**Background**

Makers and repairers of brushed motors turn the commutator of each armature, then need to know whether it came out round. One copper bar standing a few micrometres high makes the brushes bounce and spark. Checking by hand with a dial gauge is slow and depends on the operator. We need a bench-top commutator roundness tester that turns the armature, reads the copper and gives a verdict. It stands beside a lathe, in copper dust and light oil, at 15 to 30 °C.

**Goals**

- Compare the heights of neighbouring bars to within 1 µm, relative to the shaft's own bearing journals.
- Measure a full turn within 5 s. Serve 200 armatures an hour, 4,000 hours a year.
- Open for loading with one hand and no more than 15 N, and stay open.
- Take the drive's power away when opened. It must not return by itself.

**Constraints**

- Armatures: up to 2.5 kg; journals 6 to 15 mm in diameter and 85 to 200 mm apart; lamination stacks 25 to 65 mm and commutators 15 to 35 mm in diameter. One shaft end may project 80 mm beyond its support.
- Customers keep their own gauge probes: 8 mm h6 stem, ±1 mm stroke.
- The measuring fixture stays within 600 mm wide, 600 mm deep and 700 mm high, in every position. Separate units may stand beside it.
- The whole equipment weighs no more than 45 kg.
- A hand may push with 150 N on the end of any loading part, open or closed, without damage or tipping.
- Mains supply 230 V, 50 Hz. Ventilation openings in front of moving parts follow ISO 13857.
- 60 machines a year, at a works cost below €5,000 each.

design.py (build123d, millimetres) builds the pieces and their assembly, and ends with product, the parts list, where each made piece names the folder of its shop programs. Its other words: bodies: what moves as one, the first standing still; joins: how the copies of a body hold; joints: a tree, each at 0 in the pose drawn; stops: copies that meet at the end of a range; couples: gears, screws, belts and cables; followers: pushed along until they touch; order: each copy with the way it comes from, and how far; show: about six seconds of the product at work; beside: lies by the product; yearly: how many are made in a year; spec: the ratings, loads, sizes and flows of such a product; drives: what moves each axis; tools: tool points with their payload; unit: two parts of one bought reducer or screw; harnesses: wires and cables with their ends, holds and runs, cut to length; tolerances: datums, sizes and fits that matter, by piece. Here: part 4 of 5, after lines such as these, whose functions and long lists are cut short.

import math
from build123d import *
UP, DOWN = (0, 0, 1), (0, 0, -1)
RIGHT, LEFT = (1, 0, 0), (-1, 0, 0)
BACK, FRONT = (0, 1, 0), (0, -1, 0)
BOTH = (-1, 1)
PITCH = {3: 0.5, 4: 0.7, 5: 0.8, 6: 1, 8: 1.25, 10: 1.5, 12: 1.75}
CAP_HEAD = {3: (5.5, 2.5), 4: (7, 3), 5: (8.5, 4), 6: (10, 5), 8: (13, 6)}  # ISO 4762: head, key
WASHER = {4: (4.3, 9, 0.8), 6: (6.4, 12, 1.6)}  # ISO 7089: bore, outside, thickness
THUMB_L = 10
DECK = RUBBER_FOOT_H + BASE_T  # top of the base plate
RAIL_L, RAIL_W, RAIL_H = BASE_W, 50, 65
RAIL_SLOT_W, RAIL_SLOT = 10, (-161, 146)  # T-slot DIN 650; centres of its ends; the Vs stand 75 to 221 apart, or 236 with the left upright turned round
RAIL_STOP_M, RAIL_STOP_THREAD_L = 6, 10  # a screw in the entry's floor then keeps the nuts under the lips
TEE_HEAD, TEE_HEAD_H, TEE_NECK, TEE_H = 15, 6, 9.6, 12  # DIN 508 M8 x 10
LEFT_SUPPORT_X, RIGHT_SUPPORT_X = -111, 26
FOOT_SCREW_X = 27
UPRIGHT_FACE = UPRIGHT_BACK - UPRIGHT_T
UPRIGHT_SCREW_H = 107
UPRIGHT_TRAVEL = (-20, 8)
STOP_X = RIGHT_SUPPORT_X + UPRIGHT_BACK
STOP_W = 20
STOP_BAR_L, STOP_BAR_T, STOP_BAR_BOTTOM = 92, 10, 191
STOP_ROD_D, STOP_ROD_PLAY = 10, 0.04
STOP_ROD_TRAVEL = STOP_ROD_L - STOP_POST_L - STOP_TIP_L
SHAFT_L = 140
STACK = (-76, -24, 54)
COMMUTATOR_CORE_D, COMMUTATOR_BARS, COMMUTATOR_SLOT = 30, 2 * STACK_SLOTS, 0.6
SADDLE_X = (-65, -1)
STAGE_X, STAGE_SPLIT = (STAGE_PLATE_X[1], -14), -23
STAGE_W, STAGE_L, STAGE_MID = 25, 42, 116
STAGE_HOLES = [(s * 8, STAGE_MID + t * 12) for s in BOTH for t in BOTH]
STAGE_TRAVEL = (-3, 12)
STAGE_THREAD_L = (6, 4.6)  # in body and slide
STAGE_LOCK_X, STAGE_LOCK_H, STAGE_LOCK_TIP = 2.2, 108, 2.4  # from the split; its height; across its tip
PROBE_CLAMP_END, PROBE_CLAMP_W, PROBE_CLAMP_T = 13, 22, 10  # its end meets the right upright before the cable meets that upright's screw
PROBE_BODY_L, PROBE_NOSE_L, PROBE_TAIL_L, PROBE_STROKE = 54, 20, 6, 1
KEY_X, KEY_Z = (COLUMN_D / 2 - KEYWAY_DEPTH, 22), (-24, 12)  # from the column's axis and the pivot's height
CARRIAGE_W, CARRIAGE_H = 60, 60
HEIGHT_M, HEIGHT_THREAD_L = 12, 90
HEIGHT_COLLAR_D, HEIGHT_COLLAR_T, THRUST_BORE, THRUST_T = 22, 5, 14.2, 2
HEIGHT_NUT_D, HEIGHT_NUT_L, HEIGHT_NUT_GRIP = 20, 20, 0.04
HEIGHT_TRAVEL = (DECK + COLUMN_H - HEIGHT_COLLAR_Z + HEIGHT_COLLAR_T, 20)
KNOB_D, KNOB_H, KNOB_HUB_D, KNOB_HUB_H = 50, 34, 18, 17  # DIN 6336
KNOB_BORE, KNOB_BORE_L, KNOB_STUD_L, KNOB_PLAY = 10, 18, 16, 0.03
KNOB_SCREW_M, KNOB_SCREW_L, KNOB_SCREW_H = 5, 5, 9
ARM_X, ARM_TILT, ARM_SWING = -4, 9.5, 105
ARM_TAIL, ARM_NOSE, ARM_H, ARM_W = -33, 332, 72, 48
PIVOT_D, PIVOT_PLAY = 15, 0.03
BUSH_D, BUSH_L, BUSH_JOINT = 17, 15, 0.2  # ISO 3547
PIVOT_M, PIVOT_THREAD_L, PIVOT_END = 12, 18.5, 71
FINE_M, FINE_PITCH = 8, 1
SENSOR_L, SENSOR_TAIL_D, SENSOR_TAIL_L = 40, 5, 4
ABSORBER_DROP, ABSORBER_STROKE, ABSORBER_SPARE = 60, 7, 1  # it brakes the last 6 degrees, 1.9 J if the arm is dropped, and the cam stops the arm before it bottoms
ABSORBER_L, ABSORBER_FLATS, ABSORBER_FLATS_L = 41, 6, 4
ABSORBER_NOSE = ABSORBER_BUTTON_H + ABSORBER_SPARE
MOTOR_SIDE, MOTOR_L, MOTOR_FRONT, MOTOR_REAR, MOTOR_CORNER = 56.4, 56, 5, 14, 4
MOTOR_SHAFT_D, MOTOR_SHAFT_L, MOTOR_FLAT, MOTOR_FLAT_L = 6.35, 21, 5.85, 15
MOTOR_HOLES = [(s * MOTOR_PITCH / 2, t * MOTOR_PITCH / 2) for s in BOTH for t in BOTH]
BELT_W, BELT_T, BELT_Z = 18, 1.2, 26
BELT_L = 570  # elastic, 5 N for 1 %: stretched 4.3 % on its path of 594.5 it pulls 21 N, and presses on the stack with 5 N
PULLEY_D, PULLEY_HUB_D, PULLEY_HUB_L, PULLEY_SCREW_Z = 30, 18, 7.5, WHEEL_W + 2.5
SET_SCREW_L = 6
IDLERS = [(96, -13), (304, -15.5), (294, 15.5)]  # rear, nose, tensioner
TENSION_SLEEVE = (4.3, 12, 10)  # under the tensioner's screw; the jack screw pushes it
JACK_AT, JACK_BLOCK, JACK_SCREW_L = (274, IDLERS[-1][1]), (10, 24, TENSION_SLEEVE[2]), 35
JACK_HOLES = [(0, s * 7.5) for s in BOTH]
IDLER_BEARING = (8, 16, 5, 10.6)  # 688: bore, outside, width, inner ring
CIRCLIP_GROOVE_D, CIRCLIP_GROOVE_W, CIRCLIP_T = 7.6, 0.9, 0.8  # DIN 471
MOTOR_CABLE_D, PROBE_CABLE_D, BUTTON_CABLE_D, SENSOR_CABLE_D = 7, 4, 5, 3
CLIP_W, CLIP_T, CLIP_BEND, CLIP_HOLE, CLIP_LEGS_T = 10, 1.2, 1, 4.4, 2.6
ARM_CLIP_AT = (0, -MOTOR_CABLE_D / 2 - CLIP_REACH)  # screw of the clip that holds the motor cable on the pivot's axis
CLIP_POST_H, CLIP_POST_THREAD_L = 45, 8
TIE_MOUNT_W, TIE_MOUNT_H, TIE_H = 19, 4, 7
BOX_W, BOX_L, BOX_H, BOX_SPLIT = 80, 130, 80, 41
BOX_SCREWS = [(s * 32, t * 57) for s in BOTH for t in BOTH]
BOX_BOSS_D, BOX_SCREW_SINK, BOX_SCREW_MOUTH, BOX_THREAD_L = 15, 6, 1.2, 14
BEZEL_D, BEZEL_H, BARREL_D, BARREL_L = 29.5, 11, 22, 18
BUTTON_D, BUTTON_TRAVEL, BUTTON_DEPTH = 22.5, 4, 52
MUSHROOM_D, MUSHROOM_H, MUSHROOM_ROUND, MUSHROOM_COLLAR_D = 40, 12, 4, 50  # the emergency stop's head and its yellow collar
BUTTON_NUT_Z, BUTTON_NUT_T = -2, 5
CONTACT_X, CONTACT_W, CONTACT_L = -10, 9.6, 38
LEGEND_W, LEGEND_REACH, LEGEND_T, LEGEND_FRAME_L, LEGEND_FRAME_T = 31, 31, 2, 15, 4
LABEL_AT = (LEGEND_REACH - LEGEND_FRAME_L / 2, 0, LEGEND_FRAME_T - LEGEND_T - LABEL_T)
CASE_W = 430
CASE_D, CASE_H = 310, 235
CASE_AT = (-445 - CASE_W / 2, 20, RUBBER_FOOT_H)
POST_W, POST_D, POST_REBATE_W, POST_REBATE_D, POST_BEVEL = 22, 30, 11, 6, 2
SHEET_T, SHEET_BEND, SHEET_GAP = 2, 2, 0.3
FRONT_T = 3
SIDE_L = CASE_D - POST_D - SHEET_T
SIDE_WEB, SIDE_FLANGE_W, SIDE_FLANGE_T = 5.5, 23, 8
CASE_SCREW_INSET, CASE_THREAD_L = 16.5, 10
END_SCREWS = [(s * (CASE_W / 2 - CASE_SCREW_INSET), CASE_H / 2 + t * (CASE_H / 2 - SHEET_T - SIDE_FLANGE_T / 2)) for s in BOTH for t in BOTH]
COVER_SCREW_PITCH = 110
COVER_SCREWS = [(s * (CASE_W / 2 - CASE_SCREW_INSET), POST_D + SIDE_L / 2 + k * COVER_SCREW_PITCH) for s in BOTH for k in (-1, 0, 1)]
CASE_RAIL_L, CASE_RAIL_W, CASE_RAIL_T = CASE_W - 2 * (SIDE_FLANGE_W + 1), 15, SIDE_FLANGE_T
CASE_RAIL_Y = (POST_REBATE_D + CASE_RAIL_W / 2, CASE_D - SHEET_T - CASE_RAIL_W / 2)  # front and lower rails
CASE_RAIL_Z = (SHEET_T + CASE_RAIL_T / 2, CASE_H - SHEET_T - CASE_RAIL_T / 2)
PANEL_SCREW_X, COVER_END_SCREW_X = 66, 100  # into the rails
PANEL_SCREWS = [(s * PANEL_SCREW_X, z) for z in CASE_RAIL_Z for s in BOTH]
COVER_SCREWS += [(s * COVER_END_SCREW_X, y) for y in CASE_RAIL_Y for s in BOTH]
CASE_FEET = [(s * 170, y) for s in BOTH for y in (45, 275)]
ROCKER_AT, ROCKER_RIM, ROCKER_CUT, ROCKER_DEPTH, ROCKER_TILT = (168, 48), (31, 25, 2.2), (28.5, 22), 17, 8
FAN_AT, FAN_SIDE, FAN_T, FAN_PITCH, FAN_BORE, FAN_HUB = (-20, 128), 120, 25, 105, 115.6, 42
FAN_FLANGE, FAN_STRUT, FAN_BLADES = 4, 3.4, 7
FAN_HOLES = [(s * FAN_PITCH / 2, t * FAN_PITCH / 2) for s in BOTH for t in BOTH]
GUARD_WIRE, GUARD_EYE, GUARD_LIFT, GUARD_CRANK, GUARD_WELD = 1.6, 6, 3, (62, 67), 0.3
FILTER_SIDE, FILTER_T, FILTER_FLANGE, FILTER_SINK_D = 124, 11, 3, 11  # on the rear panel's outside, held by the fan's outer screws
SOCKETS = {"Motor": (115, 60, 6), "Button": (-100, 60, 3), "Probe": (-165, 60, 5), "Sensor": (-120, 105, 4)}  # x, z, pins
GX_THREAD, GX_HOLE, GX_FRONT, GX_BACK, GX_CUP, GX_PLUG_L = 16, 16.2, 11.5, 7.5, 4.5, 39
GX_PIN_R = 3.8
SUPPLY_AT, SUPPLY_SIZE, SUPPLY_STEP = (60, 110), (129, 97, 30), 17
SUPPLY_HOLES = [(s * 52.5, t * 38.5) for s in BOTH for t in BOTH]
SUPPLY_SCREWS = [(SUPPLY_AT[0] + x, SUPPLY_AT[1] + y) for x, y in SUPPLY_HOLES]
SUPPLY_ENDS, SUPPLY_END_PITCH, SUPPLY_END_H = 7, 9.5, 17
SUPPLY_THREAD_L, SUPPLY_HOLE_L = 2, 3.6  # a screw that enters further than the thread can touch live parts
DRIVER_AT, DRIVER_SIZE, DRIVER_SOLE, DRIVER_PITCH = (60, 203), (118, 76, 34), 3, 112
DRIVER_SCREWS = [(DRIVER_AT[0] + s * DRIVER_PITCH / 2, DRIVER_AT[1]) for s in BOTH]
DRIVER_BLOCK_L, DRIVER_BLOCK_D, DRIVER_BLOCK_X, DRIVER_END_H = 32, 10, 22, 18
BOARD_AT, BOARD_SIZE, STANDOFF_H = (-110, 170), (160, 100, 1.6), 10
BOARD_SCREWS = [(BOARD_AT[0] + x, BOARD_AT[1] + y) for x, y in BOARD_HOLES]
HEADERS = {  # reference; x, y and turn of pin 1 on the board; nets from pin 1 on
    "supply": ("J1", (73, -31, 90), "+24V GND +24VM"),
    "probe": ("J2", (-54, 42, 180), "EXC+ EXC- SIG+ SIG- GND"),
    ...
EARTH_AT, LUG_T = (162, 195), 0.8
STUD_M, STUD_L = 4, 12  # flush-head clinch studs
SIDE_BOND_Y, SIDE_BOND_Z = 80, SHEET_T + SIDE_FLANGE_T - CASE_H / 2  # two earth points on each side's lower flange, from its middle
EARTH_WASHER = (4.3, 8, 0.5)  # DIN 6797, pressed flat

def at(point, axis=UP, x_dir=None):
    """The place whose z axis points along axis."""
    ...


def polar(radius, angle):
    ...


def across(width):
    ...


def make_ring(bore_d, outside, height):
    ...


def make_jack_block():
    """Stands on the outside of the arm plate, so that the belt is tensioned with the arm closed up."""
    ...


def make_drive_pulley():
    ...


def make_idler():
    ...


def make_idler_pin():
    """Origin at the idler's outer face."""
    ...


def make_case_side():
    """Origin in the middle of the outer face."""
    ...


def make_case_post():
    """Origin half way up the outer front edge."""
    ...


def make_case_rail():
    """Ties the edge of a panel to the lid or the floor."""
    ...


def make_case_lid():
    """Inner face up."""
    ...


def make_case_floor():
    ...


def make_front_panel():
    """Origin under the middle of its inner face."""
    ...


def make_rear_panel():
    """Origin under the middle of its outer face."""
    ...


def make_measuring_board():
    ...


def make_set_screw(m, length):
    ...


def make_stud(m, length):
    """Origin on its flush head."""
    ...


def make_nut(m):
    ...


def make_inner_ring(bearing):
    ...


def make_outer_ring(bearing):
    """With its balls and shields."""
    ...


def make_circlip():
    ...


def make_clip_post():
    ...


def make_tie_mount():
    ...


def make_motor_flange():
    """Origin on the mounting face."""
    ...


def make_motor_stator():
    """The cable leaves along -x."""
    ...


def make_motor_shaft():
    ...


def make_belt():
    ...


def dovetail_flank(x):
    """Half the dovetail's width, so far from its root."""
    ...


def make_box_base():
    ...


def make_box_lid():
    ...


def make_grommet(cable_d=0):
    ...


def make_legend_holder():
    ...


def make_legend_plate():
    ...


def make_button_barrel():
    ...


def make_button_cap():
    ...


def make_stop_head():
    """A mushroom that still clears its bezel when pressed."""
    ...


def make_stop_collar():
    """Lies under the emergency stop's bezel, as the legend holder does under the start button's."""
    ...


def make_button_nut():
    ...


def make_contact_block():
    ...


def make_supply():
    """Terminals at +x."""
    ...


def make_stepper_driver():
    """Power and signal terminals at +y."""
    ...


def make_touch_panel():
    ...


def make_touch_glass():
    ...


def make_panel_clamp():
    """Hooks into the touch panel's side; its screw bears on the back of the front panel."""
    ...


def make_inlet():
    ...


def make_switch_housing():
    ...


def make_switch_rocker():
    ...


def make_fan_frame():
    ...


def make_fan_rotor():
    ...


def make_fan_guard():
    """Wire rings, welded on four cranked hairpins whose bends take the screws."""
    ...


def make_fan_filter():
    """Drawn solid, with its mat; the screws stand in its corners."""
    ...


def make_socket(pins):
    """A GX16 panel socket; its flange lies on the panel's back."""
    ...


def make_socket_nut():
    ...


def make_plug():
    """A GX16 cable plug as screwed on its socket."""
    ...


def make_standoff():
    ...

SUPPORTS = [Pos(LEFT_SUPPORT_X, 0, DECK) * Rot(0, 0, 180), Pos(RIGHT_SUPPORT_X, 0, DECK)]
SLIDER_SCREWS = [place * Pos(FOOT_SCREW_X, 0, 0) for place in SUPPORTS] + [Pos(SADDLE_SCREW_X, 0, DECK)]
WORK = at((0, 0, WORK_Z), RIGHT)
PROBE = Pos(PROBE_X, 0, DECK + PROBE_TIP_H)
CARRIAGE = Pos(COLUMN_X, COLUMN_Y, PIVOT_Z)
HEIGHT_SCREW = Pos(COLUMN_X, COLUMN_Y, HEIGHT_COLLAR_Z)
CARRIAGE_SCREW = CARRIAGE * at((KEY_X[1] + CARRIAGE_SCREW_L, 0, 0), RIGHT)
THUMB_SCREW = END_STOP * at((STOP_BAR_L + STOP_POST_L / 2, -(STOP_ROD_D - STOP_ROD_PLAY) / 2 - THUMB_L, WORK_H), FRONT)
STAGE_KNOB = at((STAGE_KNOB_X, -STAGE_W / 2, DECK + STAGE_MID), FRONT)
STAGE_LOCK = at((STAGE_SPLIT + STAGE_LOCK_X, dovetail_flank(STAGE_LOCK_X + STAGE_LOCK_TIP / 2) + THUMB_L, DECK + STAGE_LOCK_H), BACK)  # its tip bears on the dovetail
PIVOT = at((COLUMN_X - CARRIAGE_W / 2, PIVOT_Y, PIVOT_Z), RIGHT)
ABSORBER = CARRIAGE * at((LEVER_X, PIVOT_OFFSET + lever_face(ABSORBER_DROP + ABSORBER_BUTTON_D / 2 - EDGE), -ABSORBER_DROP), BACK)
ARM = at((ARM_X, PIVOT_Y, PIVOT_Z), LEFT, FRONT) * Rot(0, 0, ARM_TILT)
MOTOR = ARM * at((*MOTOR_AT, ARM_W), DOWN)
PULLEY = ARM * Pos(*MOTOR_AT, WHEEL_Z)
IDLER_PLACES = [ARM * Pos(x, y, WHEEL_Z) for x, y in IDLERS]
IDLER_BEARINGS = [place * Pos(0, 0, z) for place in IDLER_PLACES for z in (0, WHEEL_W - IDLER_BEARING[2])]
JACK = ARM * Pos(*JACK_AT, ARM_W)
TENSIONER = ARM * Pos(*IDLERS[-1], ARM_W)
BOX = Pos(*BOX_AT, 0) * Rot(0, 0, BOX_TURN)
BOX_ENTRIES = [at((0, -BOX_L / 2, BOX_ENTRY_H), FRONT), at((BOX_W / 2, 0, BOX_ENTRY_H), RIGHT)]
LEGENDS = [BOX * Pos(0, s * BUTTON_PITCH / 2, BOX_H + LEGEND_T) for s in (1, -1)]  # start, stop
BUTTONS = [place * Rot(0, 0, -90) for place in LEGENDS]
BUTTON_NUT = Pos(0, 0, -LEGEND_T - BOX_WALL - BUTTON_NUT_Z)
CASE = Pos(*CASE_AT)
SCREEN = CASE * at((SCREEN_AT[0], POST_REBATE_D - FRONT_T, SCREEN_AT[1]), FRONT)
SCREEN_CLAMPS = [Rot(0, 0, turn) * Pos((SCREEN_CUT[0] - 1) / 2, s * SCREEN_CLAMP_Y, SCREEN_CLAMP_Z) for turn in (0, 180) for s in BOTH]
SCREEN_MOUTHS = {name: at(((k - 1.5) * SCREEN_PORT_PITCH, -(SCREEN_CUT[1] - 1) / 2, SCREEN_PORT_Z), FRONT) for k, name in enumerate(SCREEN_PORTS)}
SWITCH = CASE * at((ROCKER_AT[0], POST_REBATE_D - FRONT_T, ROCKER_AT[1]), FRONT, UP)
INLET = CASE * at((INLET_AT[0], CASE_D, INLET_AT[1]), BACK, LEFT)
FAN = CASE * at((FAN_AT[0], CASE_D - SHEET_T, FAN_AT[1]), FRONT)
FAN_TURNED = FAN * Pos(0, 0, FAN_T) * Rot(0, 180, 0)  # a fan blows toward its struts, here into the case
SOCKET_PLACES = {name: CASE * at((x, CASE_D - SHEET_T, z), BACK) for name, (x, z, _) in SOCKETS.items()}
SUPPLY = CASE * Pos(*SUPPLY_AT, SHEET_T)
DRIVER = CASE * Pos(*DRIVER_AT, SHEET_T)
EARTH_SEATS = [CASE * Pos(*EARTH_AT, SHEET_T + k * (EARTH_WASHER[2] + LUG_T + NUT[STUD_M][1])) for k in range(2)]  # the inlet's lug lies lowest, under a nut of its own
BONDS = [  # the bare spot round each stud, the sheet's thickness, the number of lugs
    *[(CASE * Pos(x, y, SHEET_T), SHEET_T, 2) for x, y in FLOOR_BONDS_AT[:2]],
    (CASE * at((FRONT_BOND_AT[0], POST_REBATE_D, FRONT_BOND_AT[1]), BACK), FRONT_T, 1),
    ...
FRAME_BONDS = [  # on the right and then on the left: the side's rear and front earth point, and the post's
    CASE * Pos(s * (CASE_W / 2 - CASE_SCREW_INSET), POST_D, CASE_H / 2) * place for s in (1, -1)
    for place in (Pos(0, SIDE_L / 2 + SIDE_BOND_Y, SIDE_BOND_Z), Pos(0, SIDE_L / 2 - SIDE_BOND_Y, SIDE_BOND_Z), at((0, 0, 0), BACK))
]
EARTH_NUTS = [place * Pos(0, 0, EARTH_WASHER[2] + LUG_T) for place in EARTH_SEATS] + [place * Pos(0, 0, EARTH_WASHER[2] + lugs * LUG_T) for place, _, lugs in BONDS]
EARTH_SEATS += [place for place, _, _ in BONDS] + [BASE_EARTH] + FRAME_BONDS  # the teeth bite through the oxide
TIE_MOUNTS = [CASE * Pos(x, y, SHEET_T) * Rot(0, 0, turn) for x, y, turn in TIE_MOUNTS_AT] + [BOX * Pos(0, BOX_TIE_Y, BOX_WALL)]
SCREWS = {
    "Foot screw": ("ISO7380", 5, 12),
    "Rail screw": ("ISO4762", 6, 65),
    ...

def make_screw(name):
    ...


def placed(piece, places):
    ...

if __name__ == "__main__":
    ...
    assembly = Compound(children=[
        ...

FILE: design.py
        ARM * Pos(*ARM_CLIP_AT, ARM_W) * make_clip_post(),  # Clip post-1
        MOTOR * make_motor_flange(),  # Stepper motor flange-1
        MOTOR * make_motor_stator(),  # Stepper motor-1
        MOTOR * Rot(0, 0, 180) * make_motor_shaft(),  # Stepper motor shaft-1
        *placed(make_screw("Motor screw"), [MOTOR * at((x, y, -MOTOR_FRONT), DOWN) for x, y in MOTOR_HOLES]),  # Motor screw
        PULLEY * make_drive_pulley(),  # Drive pulley-1
        PULLEY * at((0, MOTOR_FLAT - MOTOR_SHAFT_D / 2 + SET_SCREW_L, PULLEY_SCREW_Z), BACK) * make_set_screw(4, SET_SCREW_L),  # Pulley set screw-1
        *placed(make_idler_pin(), IDLER_PLACES),  # Idler pin
        *placed(make_idler(), IDLER_PLACES),  # Idler
        *placed(make_outer_ring(IDLER_BEARING), IDLER_BEARINGS),  # Idler bearing outer ring
        *placed(make_inner_ring(IDLER_BEARING), IDLER_BEARINGS),  # Idler bearing inner ring
        *placed(make_circlip(), [p * Pos(0, 0, -CIRCLIP_T) for p in IDLER_PLACES]),  # Circlip
        *placed(make_ring(*WASHER[4]), [ARM * Pos(x, y, ARM_W) for x, y in IDLERS[:-1]]),  # Idler washer
        *placed(make_screw("Idler screw"), [ARM * Pos(x, y, ARM_W + WASHER[4][2]) for x, y in IDLERS[:-1]]),  # Idler screw
        TENSIONER * make_ring(*TENSION_SLEEVE),  # Tensioner sleeve-1
        TENSIONER * Pos(0, 0, TENSION_SLEEVE[2]) * make_screw("Tensioner screw"),  # Tensioner screw-1
        JACK * make_jack_block(),  # Jack block-1
        *placed(make_screw("Jack block screw"), [JACK * Pos(x, y, JACK_BLOCK[2]) for x, y in JACK_HOLES]),  # Jack block screw
        TENSIONER * at((-TENSION_SLEEVE[1] / 2 - JACK_SCREW_L, 0, JACK_BLOCK[2] / 2), LEFT) * make_screw("Jack screw"),  # Jack screw-1
        JACK * at((-JACK_BLOCK[0] / 2, 0, JACK_BLOCK[2] / 2), LEFT) * make_nut(4),  # Jack nut-1
        ARM * Pos(0, 0, BELT_Z) * make_belt(),  # Belt-1

        BOX * make_box_base(),  # Button box base-1
        BOX * make_box_lid(),  # Button box lid-1
        *placed(make_screw("Box screw"), [BOX * Pos(x, y, BOX_H - BOX_SCREW_SINK) for x, y in BOX_SCREWS]),  # Box screw
        BOX * BOX_ENTRIES[0] * make_grommet(BUTTON_CABLE_D),  # Cable grommet-1
        BOX * BOX_ENTRIES[1] * make_grommet(),  # Blind grommet-1
        LEGENDS[0] * make_legend_holder(),  # Legend holder-1
        LEGENDS[0] * Pos(*LABEL_AT) * make_legend_plate(),  # Legend plate-1
        LEGENDS[1] * make_stop_collar(),  # Stop collar-1
        BUTTONS[0] * make_button_barrel(),  # Start barrel-1
        BUTTONS[0] * make_button_cap(),  # Start button-1
        BUTTONS[0] * BUTTON_NUT * make_button_nut(),  # Start nut-1
        BUTTONS[0] * make_contact_block(),  # Start contact-1
        BUTTONS[1] * make_button_barrel(),  # Stop barrel-1
        BUTTONS[1] * make_stop_head(),  # Stop button-1
        BUTTONS[1] * BUTTON_NUT * make_button_nut(),  # Stop nut-1
        BUTTONS[1] * make_contact_block(),  # Stop contact-1

        CASE * make_case_floor(),  # Case floor-1
        *placed(make_nut(5), [CASE * Pos(x, y, SHEET_T) for x, y in CASE_FEET]),  # Foot nut
        *placed(make_case_side(), [CASE * Pos(0, POST_D + SIDE_L / 2, CASE_H / 2) * Rot(0, 0, turn) * Pos(CASE_W / 2, 0, 0) for turn in (0, 180)]),  # Case side
        *placed(make_case_post(), [CASE * Pos(0, 0, CASE_H / 2) * Rot(0, turn, 0) * Pos(CASE_W / 2, 0, 0) for turn in (0, 180)]),  # Case post
        CASE * Pos(0, POST_REBATE_D, 0) * make_front_panel(),  # Front panel-1
        *placed(make_screw("Front screw"), [CASE * at((x, POST_REBATE_D - FRONT_T, z), FRONT) for x, z in END_SCREWS]),  # Front screw
        CASE * Pos(0, CASE_D, 0) * make_rear_panel(),  # Rear panel-1
        *placed(make_screw("Rear screw"), [CASE * at((x, CASE_D, z), BACK) for x, z in END_SCREWS]),  # Rear screw
        *placed(make_case_rail(), [CASE * Pos(0, y, z) for y in CASE_RAIL_Y for z in CASE_RAIL_Z]),  # Case rail
        *placed(make_screw("Panel screw"), [CASE * at((x, y, z), way) for y, way in ((POST_REBATE_D - FRONT_T, FRONT), (CASE_D, BACK)) for x, z in PANEL_SCREWS]),  # Panel screw
        CASE * Pos(0, 0, CASE_H) * Rot(0, 180, 0) * make_case_lid(),  # Case lid-1
        *placed(make_screw("Floor screw"), [CASE * at((x, y, 0), DOWN) for x, y in COVER_SCREWS]),  # Floor screw
        *placed(make_screw("Lid screw"), [CASE * Pos(x, y, CASE_H) for x, y in COVER_SCREWS]),  # Lid screw
        SCREEN * make_touch_panel(),  # Touch panel-1
        SCREEN * make_touch_glass(),  # Touch panel glass-1
        *placed(make_panel_clamp(), [SCREEN * p for p in SCREEN_CLAMPS]),  # Touch panel clamp
        SWITCH * make_switch_housing(),  # Mains switch-1
        SWITCH * make_switch_rocker(),  # Mains switch rocker-1
        INLET * make_inlet(),  # Mains inlet-1
        FAN_TURNED * make_fan_frame(),  # Fan frame-1
        FAN_TURNED * make_fan_rotor(),  # Fan rotor-1
        FAN * at((0, 0, -SHEET_T), DOWN) * make_fan_filter(),  # Fan filter-1
        *placed(make_screw("Filter screw"), [FAN * at((x, y, -SHEET_T - FILTER_FLANGE), DOWN) for x, y in FAN_HOLES]),  # Filter screw
        *placed(make_nut(4), [FAN * Pos(x, y, FAN_FLANGE) for x, y in FAN_HOLES]),  # Fan nut
        FAN * Pos(0, 0, FAN_T) * make_fan_guard(),  # Fan guard-1
        *placed(make_screw("Fan screw"), [FAN * Pos(x, y, FAN_T + GUARD_WIRE) for x, y in FAN_HOLES]),  # Fan screw
        *placed(make_nut(4), [FAN * at((x, y, FAN_T - FAN_FLANGE), DOWN) for x, y in FAN_HOLES]),  # Fan nut
        SUPPLY * make_supply(),  # Power supply-1
        *placed(make_screw("Supply screw"), [CASE * at((x, y, 0), DOWN) for x, y in SUPPLY_SCREWS]),  # Supply screw
        DRIVER * make_stepper_driver(),  # Stepper driver-1
        *placed(make_screw("Driver screw"), [CASE * at((x, y, 0), DOWN) for x, y in DRIVER_SCREWS]),  # Driver screw
        *placed(make_nut(4), [CASE * Pos(x, y, SHEET_T + DRIVER_SOLE) for x, y in DRIVER_SCREWS]),  # Driver nut
        CASE * Pos(*EARTH_AT, 0) * make_stud(STUD_M, STUD_L),  # Earth stud-1
        *placed(make_stud(STUD_M, STUD_L), [place * Pos(0, 0, -sheet) for place, sheet, _ in BONDS]),  # Bond stud
        *placed(make_ring(*EARTH_WASHER), EARTH_SEATS),  # Toothed washer
        *placed(make_nut(STUD_M), EARTH_NUTS),  # Earth nut
        *placed(make_screw("Bond screw"), [p * Pos(0, 0, EARTH_WASHER[2] + LUG_T) for p in FRAME_BONDS]),  # Bond screw
        *placed(make_tie_mount(), TIE_MOUNTS),  # Tie mount
        *placed(make_standoff(), [CASE * Pos(x, y, SHEET_T) for x, y in BOARD_SCREWS]),  # Standoff
        *placed(make_screw("Standoff screw"), [CASE * at((x, y, 0), DOWN) for x, y in BOARD_SCREWS]),  # Standoff screw
        CASE * Pos(*BOARD_AT, SHEET_T + STANDOFF_H) * make_measuring_board(),  # Measuring board-1
        *placed(make_screw("Board screw"), [CASE * Pos(x, y, SHEET_T + STANDOFF_H + BOARD_SIZE[2]) for x, y in BOARD_SCREWS]),  # Board screw
        SOCKET_PLACES["Motor"] * make_socket(SOCKETS["Motor"][2]),  # Motor socket-1
        SOCKET_PLACES["Probe"] * make_socket(SOCKETS["Probe"][2]),  # Probe socket-1
        SOCKET_PLACES["Button"] * make_socket(SOCKETS["Button"][2]),  # Button socket-1
        SOCKET_PLACES["Sensor"] * make_socket(SOCKETS["Sensor"][2]),  # Sensor socket-1
        *placed(make_socket_nut(), SOCKET_PLACES.values()),  # Socket nut
        SOCKET_PLACES["Motor"] * make_plug(),  # Motor plug-1
        SOCKET_PLACES["Probe"] * make_plug(),  # Probe plug-1
        SOCKET_PLACES["Button"] * make_plug(),  # Button plug-1
        SOCKET_PLACES["Sensor"] * make_plug(),  # Sensor plug-1
    ])


# ---------------------------------------------------------------- Product


def copies(name, *numbers):
    """copies("Pin", 3) gives Pin-1 to Pin-3, copies("Pin", 3, 4) Pin-3 and Pin-4."""
    return [f"{name}-{k}" for k in range(numbers[0] if len(numbers) > 1 else 1, numbers[-1] + 1)]


def point(place, *local):
    return list((place * Pos(*local or (0, 0, 0))).position)


def heading(place, local=UP):
    return list((place * Pos(*local)).position - place.position)


def made(material, finish, *names):
    return {name: {"folder": name.lower().replace(" ", "_"), "material": material, "finish": finish} for name in names}


def bought(name, material, finish, grams, **more):
    return {"bought": name, "material": material, "finish": finish, "grams": grams, **more}


def thread(d, start, end, male=False, pitch=None):
    """Between two points, or two heights on the z axis."""
    start, end = [p if isinstance(p, tuple) else (0, 0, p) for p in (start, end)]
    return {"male": male, "d": d, "pitch": pitch or PITCH[d], "from": start, "to": end}

def joint(name, kind, on, moves, where, axis, travel=None, **more):
    return {"name": name, "type": kind, "on": on, "moves": moves, "at": where, "axis": axis, **({"range": travel} if travel else {}), **more}


def clamp_screw(name, on, moves, place, m, engaged):
    """It backs off until it leaves its thread."""
    return joint(name, "screw", on, moves, point(place), heading(place), (0, round(360 * engaged / PITCH[m])), pitch=PITCH[m], comes_out=True)


def stop(name, value, first, second):
    return {"joint": name, "at": value, "between": [first, second]}


def put(names, way=None, travel=None, **more):
    return {"put": [names] if isinstance(names, str) else names, **({"from": way, "travel": travel} if way else {}), **more}


def put_on_frame(names):
    """From above, past the side's upper flange, to each earth point of the case's frame."""
    return [put(name, path=[heading(place, (0, 0, 20)), [math.copysign(30, CASE_AT[0] - place.position.X), 0, 0], [0, 0, CASE_H]]) for name, place in zip(names, FRAME_BONDS)]


def group(name, *steps):
    return {"group": name, "steps": list(steps)}


def end(on, by, place, local, out, **more):
    return {"on": on, "by": by, "at": point(place, *local), "out": heading(place, out), **more}


def plug_end(name):
    return end(f"{name} socket-1", f"GX16 {SOCKETS[name][2]}", SOCKET_PLACES[name], (0, 0, 1 + GX_PLUG_L), UP, drawn=f"{name} plug-1", amps=5)


def socket_end(name):
    place, pins, z = SOCKET_PLACES[name], SOCKETS[name][2], -GX_BACK - GX_CUP
    return end(f"{name} socket-1", "solder", place, (0, 0, z), DOWN, pins={str(k + 1): point(place, *polar(GX_PIN_R, 360 * k / pins), z) for k in range(pins)})


def supply_end(number):
    """Terminals 1 to 7: L, N, earth, 0 V twice, +24 V twice."""
    return end("Power supply-1", "fork", SUPPLY, ((SUPPLY_SIZE[0] - SUPPLY_STEP) / 2, (number - (SUPPLY_ENDS + 1) / 2) * SUPPLY_END_PITCH, SUPPLY_END_H), RIGHT, row=UP)


def driver_end(side, **more):
    """Its power block is on the right, its signal block on the left."""
    return end("Stepper driver-1", "pluggable 5.08 6", DRIVER, (side * DRIVER_BLOCK_X, DRIVER_SIZE[1] / 2 + DRIVER_BLOCK_D, DRIVER_END_H), BACK, row=LEFT, **more)


def screen_end(port, plug):
    return end("Touch panel-1", plug, SCREEN * SCREEN_MOUTHS[port], (0, 0, 0), UP, row=RIGHT)


def bond_end(number, out, height=0):
    place = BONDS[number - 1][0]
    return end(f"Bond stud-{number}", "ring M4", place, (0, 0, EARTH_WASHER[2] + height), out, row=heading(place))


def frame_end(number, out):
    place = FRAME_BONDS[number - 1]
    return end(f"Bond screw-{number}", "ring M4", place, (0, 0, EARTH_WASHER[2]), out, row=heading(place))


def bond(name, first, second, length, *way, after="Rear screw-1"):
    """An earth lead in the case."""
    return {"name": f"{name} bond", "after": after, "ends": {"first": first, "second": second},
            "runs": [["first", length, *[point(CASE, *p) for p in way], "second"]], "wires": [["PE", "first.1", "second.1", EARTH_WIRE]]}


def board_end(header):
    return {"board": "Measuring board-1", "ref": HEADERS[header][0]}


def header_wires(header, far_end, colours, amps, mm2=0.25):
    """From a header's pins, one for each colour, to the same pins at the far end."""
    return [[net, f"board.{k}", f"{far_end}.{k}", f"{mm2} mm2 {colour}", amps] for k, (net, colour) in enumerate(zip(HEADERS[header][2].split(), colours.split()), 1)]


def contact_end(name, place, side):
    return end(f"{name} contact-1", "ferrule", place, (CONTACT_X, side * CONTACT_L / 2, 5 - BUTTON_DEPTH), (0, side, 0))


def clip_hold(clip, place, d):
    return {"by": clip, "at": point(place, 0, 0, CLIP_T + d / 2), "along": heading(place, BACK)}


def tie_hold(number):
    place = TIE_MOUNTS[number - 1]
    return {"tie": f"Tie mount-{number}", "at": point(place, 0, 0, TIE_H), "along": heading(place, BACK)}


def drawing(datums, *features):
    return {"general": "ISO 2768-mK", "datums": datums, "features": features}


def fit(place, size="H7"):
    return {"at": place, "size": size, "ra": 0.8}


def ground_face(place):
    return {"at": place, "place": 0.02, "ra": 0.4}


def shoulder(place):
    return {"at": place, "place": 0.05}


def flanks(middle, width, within=0.01):
    """The two faces of a tongue or groove that lie across y."""
    x, y, z = middle
    return [{"at": (x, y + side, z), "place": within} for side in across(width)]


MOTOR_NAME = "NEMA 23 stepper motor, 56 long, with screened cable and earth core, D shaft 6.35, 1.2 N m, 2.8 A"
STAGE_NAME = "dovetail stage 25 x 42 with rack and pinion, 15 travel, M3 lock"
PROBE_NAME = "LVDT gauge probe 8 h6, +-1 mm, spring push 0.7 N, with cable"
ABSORBER_NAME = f"hydraulic shock absorber M{FINE_M}x{FINE_PITCH}, self-compensating, stroke {ABSORBER_STROKE}, 3 J, return spring 2 to 4 N, with button"
ARMATURE_NAME = f"sample armature {STACK[2]} x {SHAFT_L}, {COMMUTATOR_BARS} bars"
FOOT_NAME = "rubber foot 25 x 12, screw hole M5, 14 kg"
SCREEN_NAME = "touch panel 9 inch, cut-out 251 x 166, 24 V"
SWITCH_NAME = "lit rocker switch 31 x 25, cut-out 28.5 x 22, 2-pole, 16 A, 230 V"
FAN_NAME = "axial fan with brushless motor, 120 x 120 x 25, 24 V 4 W, 135 m3/h"
CASE_NAME = f"aluminium instrument case {CASE_W} x {CASE_D} x {CASE_H}"

PIECES = {
    **made("aluminium 6061-T6", "aluminium", "Base plate", "Probe clamp", "Sensor bracket"),
    **made("aluminium 6061-T6", "black anodised aluminium", "Drive pulley", "Idler"),
    **made("aluminium 6061-T6", "matt anodised aluminium", "Arm housing", "Arm plate", "Jack block"),
    **made("steel C45", "ground steel", "Rail", "Stop rod", "Idler pin"),
    **made("steel C45", "steel", "Height screw"),
    **made("steel C45", "blackened steel", "Support foot"),
    **made("steel C45", "#96948a nickel", "Upright", "Stop block", "Stop bar", "Stop post", "Saddle", "Stage plate", "Probe bracket", "Column foot"),
    **made("steel C45", "#827e79 nickel", "Carriage", "Column cap", "Pivot shaft", "Arm lever"),
    **made("steel C45", "chrome", "Column"),
    **made("tool steel O1", "ground steel", "V plate"),
    **made("bronze CuSn12", "bronze", "Height nut", "Thrust washer", "Column key"),
    **made("aluminium 5052-H32", "#c4c4be paint", "Case floor", "Case lid", "Front panel", "Rear panel"),
    **made("FR4", "green plastic", "Measuring board"),
    **{name: {"bought": f"{standard} M{m}x{length}", "finish": "zinc steel"} for name, (standard, m, length) in SCREWS.items()},
    **{name: {"bought": f"ISO7089 M{m}"} for name, m in (("Rail washer", 6), ("Upright washer", 6), ("Idler washer", 4), ("Clip washer", 4))},
    **{name: {"bought": f"ISO4032 M{m}"} for name, m in (("Fan nut", 4), ("Driver nut", 4), ("Earth nut", 4), ("Foot nut", 5), ("Jack nut", 4))},
    **{f"Idler bearing {ring} ring": {"bought": "BEARING 688"} for ring in ("inner", "outer")},
    "Pivot nut": {"bought": f"ISO7040 M{PIVOT_M}"},
    **{name: {"bought": f"ISO4035 M{FINE_M}x{FINE_PITCH}"} for name in ("Sensor nut", "Shock absorber nut")},
    "Pulley set screw": {"bought": f"ISO4026 M4x{SET_SCREW_L}"},
    "Knob set screw": {"bought": f"ISO4026 M{KNOB_SCREW_M}x{KNOB_SCREW_L}"},
    "Pivot bush": bought(f"wrapped composite bush {PIVOT_D} x {BUSH_D} x {BUSH_L}", "mild steel strip with sintered bronze and PTFE lining", "tin-plated steel", 5.65),
    "Slide washer": bought("composite thrust washer ISO 6525, 16 x 30 x 1.5", "mild steel strip with sintered bronze and PTFE lining", "tin-plated steel", 5.7),
    "Shock absorber": bought(ABSORBER_NAME, "steel", "nickel", 12, threads=[thread(FINE_M, ABSORBER_NOSE, ABSORBER_NOSE + ABSORBER_L - ABSORBER_FLATS_L, male=True, pitch=FINE_PITCH)]),
    "Shock absorber rod": bought(ABSORBER_NAME, "steel", "chrome", 2.4),
    "Arm sensor": bought(f"inductive proximity sensor M8x1, {SENSOR_L} long, flush, 1.5 mm, PNP NO, 24 V 0.2 A, with cable", "stainless steel 303", "stainless steel", 10,
                         threads=[thread(FINE_M, 0, SENSOR_L, male=True, pitch=FINE_PITCH)]),
    "Tensioner sleeve": bought("steel spacer sleeve 4.3 x 12 x 10", "steel", "zinc steel", 7.7),
    "Circlip": bought("shaft circlip DIN 471 8 x 0.8, groove 7.6 x 0.9", "spring steel", "blackened steel", 0.24, flexible=True),
    **{name: {"bought": f"STUD M{STUD_M}x{STUD_L}"} for name in ("Earth stud", "Bond stud")},
    "Toothed washer": bought("toothed lock washer DIN 6797 A 4.3", "spring steel", "zinc steel", 0.1),
    "Tee nut": bought("T-slot nut DIN 508 M8 x 10", "steel", "blackened steel", 13, threads=[thread(8, -TEE_HEAD_H, TEE_H - TEE_HEAD_H)]),
    "Pivot washer": bought("hardened clamp washer 12.5 x 28 x 4", "hardened steel", "zinc steel", 15.5),
    "Clamp washer": bought("hardened clamp washer 8.4 x 19 x 3", "steel", "zinc steel", 5.4),
    "Thumb screw": bought("knurled thumb screw M4 x 10, with collar, head 16 x 9.5", "steel", "black paint", 8.5, threads=[thread(4, 0, -THUMB_L, male=True)]),
    "Stage lock screw": bought("knurled thumb screw M3 x 10, with collar, head 12 x 7.5", "steel", "nickel", 3.7, threads=[thread(3, 0, -THUMB_L, male=True)]),
    "Height knob": bought(f"star knob {KNOB_D}, DIN 6336, steel hub bored {KNOB_BORE} H7 with M{KNOB_SCREW_M} cross thread", "PA6-GF30 on a steel hub", "black plastic", 42,
                          threads=[thread(KNOB_SCREW_M, *[(0, d / 2, KNOB_SCREW_H) for d in (KNOB_HUB_D, KNOB_BORE)])]),
    "Rubber foot": bought(FOOT_NAME, "rubber", "black rubber", 5.2),
    "Rubber foot washer": bought(FOOT_NAME, "steel", "zinc steel", 0.8),
    "Motor cable clip": bought("nylon P-clip 7 mm, 10 wide, M4, black", "PA6", "black plastic", 0.7, flexible=True),
    "Probe cable clip": bought("nylon P-clip 4 mm, 10 wide, M4, black", "PA6", "black plastic", 0.55, flexible=True),
    "Sensor cable clip": bought("nylon P-clip 3 mm, 10 wide, M4, black", "PA6", "black plastic", 0.5, flexible=True),
    "Clip post": bought(f"male-female hexagon standoff M4 x {CLIP_POST_H} + {CLIP_POST_THREAD_L}, 7 across flats, brass", "brass", "brass", 16,
                        threads=[thread(4, 0, -CLIP_POST_THREAD_L, male=True), thread(4, CLIP_POST_H, CLIP_POST_H - CLIP_POST_THREAD_L)]),
    "Tie mount": bought("self-adhesive cable tie mount 19 x 19", "PA6", "white plastic", 0.8),
    "Stepper motor flange": bought(MOTOR_NAME, "die-cast aluminium", "aluminium", 45),
    "Stepper motor": bought(MOTOR_NAME, "laminated steel", "black paint", 615),
    "Stepper motor shaft": bought(MOTOR_NAME, "stainless steel 303", "ground steel", 40),
    "Belt": bought(f"endless elastic flat belt {BELT_W} x {BELT_T}, {BELT_L} inside, polyurethane 85 Shore A without cord, 5 N for 1 % of stretch", "rubber PU", "#8a6228 plastic", 15),
    "Stage body": bought(STAGE_NAME, "aluminium", "black paint", 55, threads=[thread(3, (STAGE_X[0], y, z), (STAGE_X[0] + STAGE_THREAD_L[0], y, z)) for y, z in STAGE_HOLES]),
    "Stage slide": bought(STAGE_NAME, "aluminium", "black paint", 25, threads=[thread(3, (STAGE_X[1], y, z), (STAGE_X[1] - STAGE_THREAD_L[1], y, z)) for y, z in STAGE_HOLES]
                          + [thread(3, *[(STAGE_SPLIT + STAGE_LOCK_X, y, STAGE_LOCK_H) for y in (STAGE_W / 2, dovetail_flank(STAGE_LOCK_X))])]),
    "Stage knob": bought(STAGE_NAME, "steel", "nickel", 25),
    "Probe body": bought(PROBE_NAME, "stainless steel 420", "stainless steel", 20),
    "Probe plunger": bought(PROBE_NAME, "stainless steel 420", "ground steel", 3),
    "Armature shaft": bought(ARMATURE_NAME, "steel C45", "ground steel", 128, prop=True),
    "Armature stack": bought(ARMATURE_NAME, "laminated steel", "ground steel", 780, prop=True),
    "Armature rear winding": bought(ARMATURE_NAME, "copper", "#5a2420 paint", 120, prop=True),
    "Armature front winding": bought(ARMATURE_NAME, "copper", "#5a2420 paint", 30, prop=True),
    "Armature band": bought(ARMATURE_NAME, "copper", "#6b5234 paint", 55, prop=True),
    "Commutator": bought(ARMATURE_NAME, "copper", "copper", 75, prop=True),
    "Commutator core": bought(ARMATURE_NAME, "bakelite", "black plastic", 25, prop=True),
    "Button box base": bought("two-way button box 80 x 130, base", "ABS", "#33373a plastic", 95, threads=[thread(4, (x, y, BOX_SPLIT), (x, y, BOX_SPLIT - BOX_THREAD_L)) for x, y in BOX_SCREWS]),
    "Button box lid": bought("two-way button box 80 x 130, lid", "ABS", "#b9b596 plastic", 90),
    "Cable grommet": bought("rubber grommet 16 x 5, 3 mm panel", "rubber", "black rubber", 2),
    "Blind grommet": bought("rubber grommet 16, blind, 3 mm panel", "rubber", "black rubber", 2),
    "Legend holder": bought("legend holder for a 22 mm button", "PA6", "black plastic", 2),
    "Legend plate": bought("self-adhesive legend plate 9 x 26", "aluminium", "brass", 0.5),
    "Stop collar": bought(f"yellow collar {MUSHROOM_COLLAR_D} x {LEGEND_T} for a 22 mm emergency stop", "PA6", "#e8b923 plastic", 3.6),
    "Case side": bought(f"{CASE_NAME}, ribbed side with two bare M4 earth points", "aluminium 6063-T6", "#46628a paint", 1090,
                        threads=[thread(4, *[(-CASE_SCREW_INSET, s * (SIDE_L / 2 - y), z - CASE_H / 2) for y in (0, CASE_THREAD_L)]) for s in BOTH for z in CASE_RAIL_Z]
                        + [thread(4, *[(-CASE_SCREW_INSET, k * COVER_SCREW_PITCH, s * (CASE_H / 2 - SHEET_T - z)) for z in (0, SIDE_FLANGE_T)]) for s in BOTH for k in (-1, 0, 1)]
                        + [thread(4, *[(-CASE_SCREW_INSET, s * SIDE_BOND_Y, SIDE_BOND_Z - z) for z in (0, SIDE_FLANGE_T)]) for s in BOTH]),
    "Case post": bought(f"{CASE_NAME}, front post with a bare M4 earth point", "aluminium 6063-T6", "#46628a paint", 375,
                        threads=[thread(4, *[(-CASE_SCREW_INSET, POST_D - y, 0) for y in (0, CASE_THREAD_L)])]),
    "Case rail": bought(f"{CASE_NAME}, cross rail", "aluminium 6063-T6", "aluminium", 122,
                        threads=[thread(4, *[(s * PANEL_SCREW_X, y, 0) for y in across(CASE_RAIL_W)]) for s in BOTH] + [thread(4, *[(s * COVER_END_SCREW_X, 0, z) for z in across(CASE_RAIL_T)]) for s in BOTH]),
    "Touch panel": bought(SCREEN_NAME, "PC-ABS V0", "dark grey plastic", 1000),
    "Touch panel glass": bought(SCREEN_NAME, "glass", "black glass", 89),
    "Touch panel clamp": bought("mounting clip with M4 jack screw for a touch panel", "steel", "zinc steel", 4),
    "Mains switch": bought(SWITCH_NAME, "PA6 V0", "black plastic", 11),
    "Mains switch rocker": bought(SWITCH_NAME, "PC V0", "red plastic", 4),
    "Mains inlet": bought("IEC appliance inlet C14, 10 A, with fuse, snap-in, 2 mm panel", "PA6 V0", "black plastic", 17),
    "Fan frame": bought(FAN_NAME, "PBT-GF30", "black plastic", 102),
    "Fan rotor": bought(FAN_NAME, "PBT-GF30", "black plastic", 70),
    "Fan guard": bought("wire finger guard for a 120 fan, holes on a 105 square", "steel", "chrome", 32),
    "Fan filter": bought("filter for a 120 fan, holes on a 105 square, with washable fine mat and snap-on cover", "ABS", "black plastic", 60),
    "Power supply": bought("enclosed power supply 24 V 108 W, 4.5 A, 129 x 97 x 30", "aluminium", "aluminium", 340, threads=[thread(3, (x, y, 0), (x, y, SUPPLY_THREAD_L)) for x, y in SUPPLY_HOLES]),
    "Stepper driver": bought("microstep driver 20 to 50 V, 4.2 A, 118 x 76 x 34", "aluminium", "black paint", 280),
    "Standoff": bought("hexagon standoff M3 x 10, female-female, 5.5 across flats, brass", "brass", "brass", 1.8, threads=[thread(3, z, STANDOFF_H / 2) for z in (0, STANDOFF_H)]),
    "Socket nut": bought("hex lock nut M16x1, 18 across flats, 2 high", "brass", "nickel", 1.4, threads=[thread(GX_THREAD, SHEET_T, SHEET_T + 2, pitch=1)]),
}
for name in ("Slider screw", "Saddle screw", "Upright screw", "Upright hexagon screw", "V plate screw", "Stop bar screw", "Stop block screw", "Column foot screw", "Hub screw"):
    PIECES[name]["finish"] = "blackened steel"
for name, unit, colour, grams in (
    ("Start", "industrial push button 22 mm, momentary, flush, 1 NO", "#3f9463", 2.5),
    ("Stop", f"emergency stop button 22 mm, mushroom head {MUSHROOM_D}, latching, twist to release, 1 direct-opening NC", "#e03c44", 15),
):
    PIECES[f"{name} barrel"] = bought(unit, "zinc", "chrome", 25, threads=[thread(BARREL_D, -1, -14, male=True, pitch=1.5)])
    PIECES[f"{name} button"] = bought(unit, "PC", f"{colour} plastic", grams)
    PIECES[f"{name} nut"] = bought(unit, "PA6", "grey plastic", 3, threads=[thread(BARREL_D, BUTTON_NUT_Z, BUTTON_NUT_Z - BUTTON_NUT_T, pitch=1.5)])
    PIECES[f"{name} contact"] = bought(unit, "PA6", "grey plastic", 19)
for name, (_, _, pins) in SOCKETS.items():
    PIECES[f"{name} socket"] = bought(f"GX aviation connector, 16 mm panel socket, {pins} pins, 125 V, 5 A", "zinc", "nickel", 12, threads=[thread(GX_THREAD, 0, GX_FRONT, male=True, pitch=1)])
    PIECES[f"{name} plug"] = bought(f"GX aviation plug GX16-{pins}, {pins} contacts, 7 mm cable, 200 V, 5 A", "zinc", "nickel", 24, threads=[thread(GX_THREAD, 4.5, GX_FRONT, pitch=1)])
PIECES["Height nut"]["threads"] = [thread(HEIGHT_M, 0, HEIGHT_NUT_L)]
PIECES["Height screw"]["threads"] = [thread(HEIGHT_M, -HEIGHT_COLLAR_T, -HEIGHT_COLLAR_T - HEIGHT_THREAD_L, male=True)]

ARMATURE = ["Armature shaft-1", "Armature stack-1", "Armature rear winding-1", "Armature front winding-1", "Armature band-1", "Commutator-1", "Commutator core-1"]
BODIES = {
    "frame": ["Base plate-1"],
    "left support": ["Support foot-1", "Clamp washer-1", "Slider screw-1", "Tee nut-1", "Upright washer-1", "Upright screw-1"],
    "right support": ["Support foot-2", "Clamp washer-2", "Slider screw-2", "Tee nut-2", "Upright washer-2", "Upright hexagon screw-1"],
    "left upright": ["Upright-1", "V plate-1", *copies("V plate screw", 2)],
    "right upright": ["Upright-2", "V plate-2", *copies("V plate screw", 3, 4), "Stop block-1", *copies("Stop block screw", 2), "Stop bar-1", "Stop post-1", *copies("Stop bar screw", 4)],
    "stop rod": ["Stop rod-1"],
    "thumb screw": ["Thumb screw-1"],
    "saddle": ["Saddle-1", "Clamp washer-3", "Saddle screw-1", "Tee nut-3", "Stage plate-1", *copies("Stage plate screw", 2), "Stage body-1", *copies("Stage screw", 4)],
    "stage knob": ["Stage knob-1"],
    "probe slide": ["Stage slide-1", *copies("Stage screw", 5, 8), "Probe bracket-1", "Probe clamp-1", *copies("Probe clamp screw", 2), "Probe pinch screw-1", "Probe body-1"],
    "stage lock": ["Stage lock screw-1"],
    "plunger": ["Probe plunger-1"],
    "armature": ARMATURE,
    "carriage": ["Carriage-1", "Column key-1", "Column cap-1", *copies("Cap flange screw", 4), *copies("Pivot bush", 2), *copies("Slide washer", 2),
                 "Sensor bracket-1", *copies("Sensor bracket screw", 2), "Arm sensor-1", "Sensor nut-1", "Shock absorber-1", "Shock absorber nut-1"],
    "absorber rod": ["Shock absorber rod-1"],
    "carriage clamp": ["Carriage clamp screw-1"],
    "height screw": ["Height screw-1", "Thrust washer-1", "Height knob-1", "Knob set screw-1"],
    "arm": ["Arm housing-1", "Pivot shaft-1", "Arm lever-1", *copies("Lever screw", 2), "Pivot washer-1", "Pivot nut-1", *copies("Hub screw", 4),
            "Arm plate-1", *copies("Arm plate screw", 6), "Stepper motor flange-1", "Stepper motor-1", *copies("Motor screw", 4), "Belt-1",
            "Clip post-1", "Motor cable clip-2", "Clip washer-4", "Clip screw-4",
            "Tensioner sleeve-1", "Tensioner screw-1", "Jack block-1", *copies("Jack block screw", 2), "Jack screw-1", "Jack nut-1",
            *copies("Idler pin", 3), *copies("Idler bearing inner ring", 6), *copies("Circlip", 3), *copies("Idler washer", 2), *copies("Idler screw", 2)],
    "drive pulley": ["Drive pulley-1", "Stepper motor shaft-1", "Pulley set screw-1"],
    **{f"idler {k}": [f"Idler-{k}", *copies("Idler bearing outer ring", 2 * k - 1, 2 * k)] for k in (1, 2, 3)},
    "start button": ["Start button-1"],
    "stop button": ["Stop button-1"],
    "mains rocker": ["Mains switch rocker-1"],
    "fan rotor": ["Fan rotor-1"],
}

# Each slider runs until its T-nut meets the stop screw or the slot's end, or it meets its neighbour, which has gone ahead as far as it can.
TEE_REACH = TEE_HEAD / 2 - math.sqrt(RAIL_SLOT_W**2 - TEE_NECK**2) / 2
LEFT_GAP = SADDLE_X[0] - (LEFT_SUPPORT_X - UPRIGHT_FACE)
RIGHT_GAP = RIGHT_SUPPORT_X + UPRIGHT_FACE - PROBE_CLAMP_END
LEFT_END = RAIL_SLOT[0] + (CAP_HEAD[RAIL_STOP_M][0] + TEE_HEAD) / 2 - (LEFT_SUPPORT_X - FOOT_SCREW_X)
RIGHT_END = RAIL_SLOT[1] - TEE_REACH - (RIGHT_SUPPORT_X + FOOT_SCREW_X)
SADDLE_TRAVEL = (LEFT_END - LEFT_GAP, RIGHT_END + RIGHT_GAP)
LEFT_TRAVEL, RIGHT_TRAVEL = (LEFT_END, SADDLE_TRAVEL[1] + LEFT_GAP), (SADDLE_TRAVEL[0] - RIGHT_GAP, RIGHT_END)
LOAD_LIFT = 60  # the armature is lifted out by hand
TEST_TURN = 540  # run-up and one measured turn; the belt crosses the work from the nose toward the motor
BELT_RATIO = (STACK[2] + BELT_T) / (PULLEY_D + BELT_T)  # turns of the motor to one of the armature
OPEN = {"arm swing": ARM_SWING}
EMPTY = {**OPEN, "armature.slide": LOAD_LIFT}
UNLOCKED = {"carriage clamp": 180, "rod clamp": 360, "probe lock": 180}
SETTING = {"left support": -8, "right support": 50, "left upright": -15, "right upright": -15, "stop rod": 40, "probe saddle": -20, "probe lift": 8, "height knob": 2880}  # for another armature

# The screws of the sliders and uprights are slackened with a key or spanner for each setting, and have no joints of their own
# The rail's cross slots, the tensioner's slot and jack screw, the sensor and shock absorber in their bracket, the column in its foot and the probe in its clamp are set once, and have no joints
JOINTS = [
    joint("arm height", "slide", "frame", "carriage", point(CARRIAGE), UP, HEIGHT_TRAVEL, after={**OPEN, "carriage clamp": 180}, holds_by=["Column key-1", "Column-1"]),
    joint("height knob", "hinge", "carriage", "height screw", point(HEIGHT_SCREW), UP),
    clamp_screw("carriage clamp", "carriage", "carriage clamp", CARRIAGE_SCREW, 8, CARRIAGE_W / 2 - KEY_X[1]),
    joint("arm swing", "hinge", "carriage", "arm", point(PIVOT), LEFT, (0, ARM_SWING)),  # its weight keeps it on either stop; 7 N at the nose lift it
    joint("shock absorber", "slide", "carriage", "absorber rod", point(ABSORBER), FRONT, (-ABSORBER_SPARE, ABSORBER_STROKE - ABSORBER_SPARE)),
    joint("drive", "hinge", "arm", "drive pulley", point(PULLEY), LEFT),
    *[joint(f"idler {k}", "hinge", "arm", f"idler {k}", point(place), LEFT) for k, place in enumerate(IDLER_PLACES, 1)],
    # The armature lies in the two Vs, not on the frame, and is put aside while they are set
    joint("armature", "turn-slide", "frame", "armature", point(WORK), UP, {"slide": (0, LOAD_LIFT)}, about=RIGHT, lifts_off=True, comes_out=True, after=OPEN),
    joint("left support", "slide", "frame", "left support", point(SLIDER_SCREWS[0], 0, 0, RAIL_H), RIGHT, LEFT_TRAVEL, holds_by=["Tee nut-1", "Rail-1"],
          after={**EMPTY, "right support": RIGHT_END, "probe saddle": SADDLE_TRAVEL[1]}),
    joint("right support", "slide", "frame", "right support", point(SLIDER_SCREWS[1], 0, 0, RAIL_H), RIGHT, RIGHT_TRAVEL, holds_by=["Tee nut-2", "Rail-1"],
          after={**EMPTY, "left support": LEFT_END, "probe saddle": SADDLE_TRAVEL[0]}),
    joint("left upright", "slide", "left support", "left upright", point(SUPPORTS[0], 0, 0, UPRIGHT_SCREW_H), UP, UPRIGHT_TRAVEL, after=EMPTY, holds_by=["Upright washer-1", "Upright-1"]),
    joint("right upright", "slide", "right support", "right upright", point(SUPPORTS[1], 0, 0, UPRIGHT_SCREW_H), UP, UPRIGHT_TRAVEL, after=EMPTY, holds_by=["Upright washer-2", "Upright-2"]),
    clamp_screw("rod clamp", "right upright", "thumb screw", THUMB_SCREW, 4, (STOP_W - STOP_ROD_D) / 2),
    joint("stop rod", "slide", "right upright", "stop rod", point(WORK, 0, 0, STOP_X + STOP_BAR_L), RIGHT, (0, STOP_ROD_TRAVEL), after={"rod clamp": 360}, comes_out=True, holds_by=["Thumb screw-1", "Stop rod-1"]),
    joint("probe saddle", "slide", "frame", "saddle", point(SLIDER_SCREWS[2], 0, 0, RAIL_H), RIGHT, SADDLE_TRAVEL, holds_by=["Tee nut-3", "Rail-1"],
          after={**EMPTY, "left support": LEFT_END, "right support": RIGHT_END}),
    joint("probe lift", "slide", "saddle", "probe slide", [STAGE_SPLIT, 0, DECK + STAGE_MID], UP, STAGE_TRAVEL, after={**EMPTY, "probe lock": 180}, holds_by=["Stage lock screw-1", "Stage body-1"]),
    clamp_screw("probe lock", "probe slide", "stage lock", STAGE_LOCK, 3, STAGE_W / 2 - dovetail_flank(STAGE_LOCK_X + STAGE_LOCK_TIP / 2)),
    joint("probe knob", "hinge", "saddle", "stage knob", point(STAGE_KNOB), FRONT),
    joint("plunger", "slide", "probe slide", "plunger", point(PROBE), UP, across(2 * PROBE_STROKE), after=EMPTY, holds_by="load"),  # the probe's own spring keeps it on the work
    joint("start", "slide", "frame", "start button", point(BUTTONS[0]), DOWN, (0, BUTTON_TRAVEL)),
    joint("stop", "slide", "frame", "stop button", point(BUTTONS[1]), DOWN, (0, BUTTON_TRAVEL)),  # it latches, and a twist lets it out
    joint("mains", "hinge", "frame", "mains rocker", point(SWITCH, 0, 0, ROCKER_RIM[2] / 2), heading(SWITCH, BACK), (0, 2 * ROCKER_TILT)),
    joint("fan", "hinge", "frame", "fan rotor", point(FAN), BACK),
]

ORDER = [
    put("Base plate-1"),
    *[put([f"Rubber foot-{k}", f"Rubber foot washer-{k}"], DOWN, 20) for k in range(1, 5)],
    put(copies("Foot screw", 4), DOWN, 30),
    group("probe stage",
          put("Saddle-1"), put("Stage plate-1", UP, 20), put(copies("Stage plate screw", 2), DOWN, 50),
          put(["Stage body-1", "Stage slide-1", "Stage knob-1"], RIGHT, 50), put(copies("Stage screw", 4), LEFT, 30), put("Stage lock screw-1", BACK, 15),
          put("Probe bracket-1", RIGHT, 40), put(copies("Stage screw", 5, 8), RIGHT, 30),
          put("Probe clamp-1", UP, 20), put(copies("Probe clamp screw", 2), UP, 30),
          put(["Probe body-1", "Probe plunger-1"], DOWN, 150), put("Probe pinch screw-1", BACK, 30)),
    put("Rail-1", UP, 40), put(copies("Rail washer", 2), UP, 30), put(copies("Rail screw", 2), UP, 90),
    *[put(f"Tee nut-{k}", path=[[RAIL_SLOT[0] - SLIDER_SCREWS[k - 1].position.X, 0, 0], [0, 0, 30]]) for k in (2, 3, 1)], put("Rail stop screw-1", UP, 40),
    put(copies("Support foot", 2), UP, 30), put(copies("Clamp washer", 2), UP, 50), put(copies("Slider screw", 2), UP, 100),
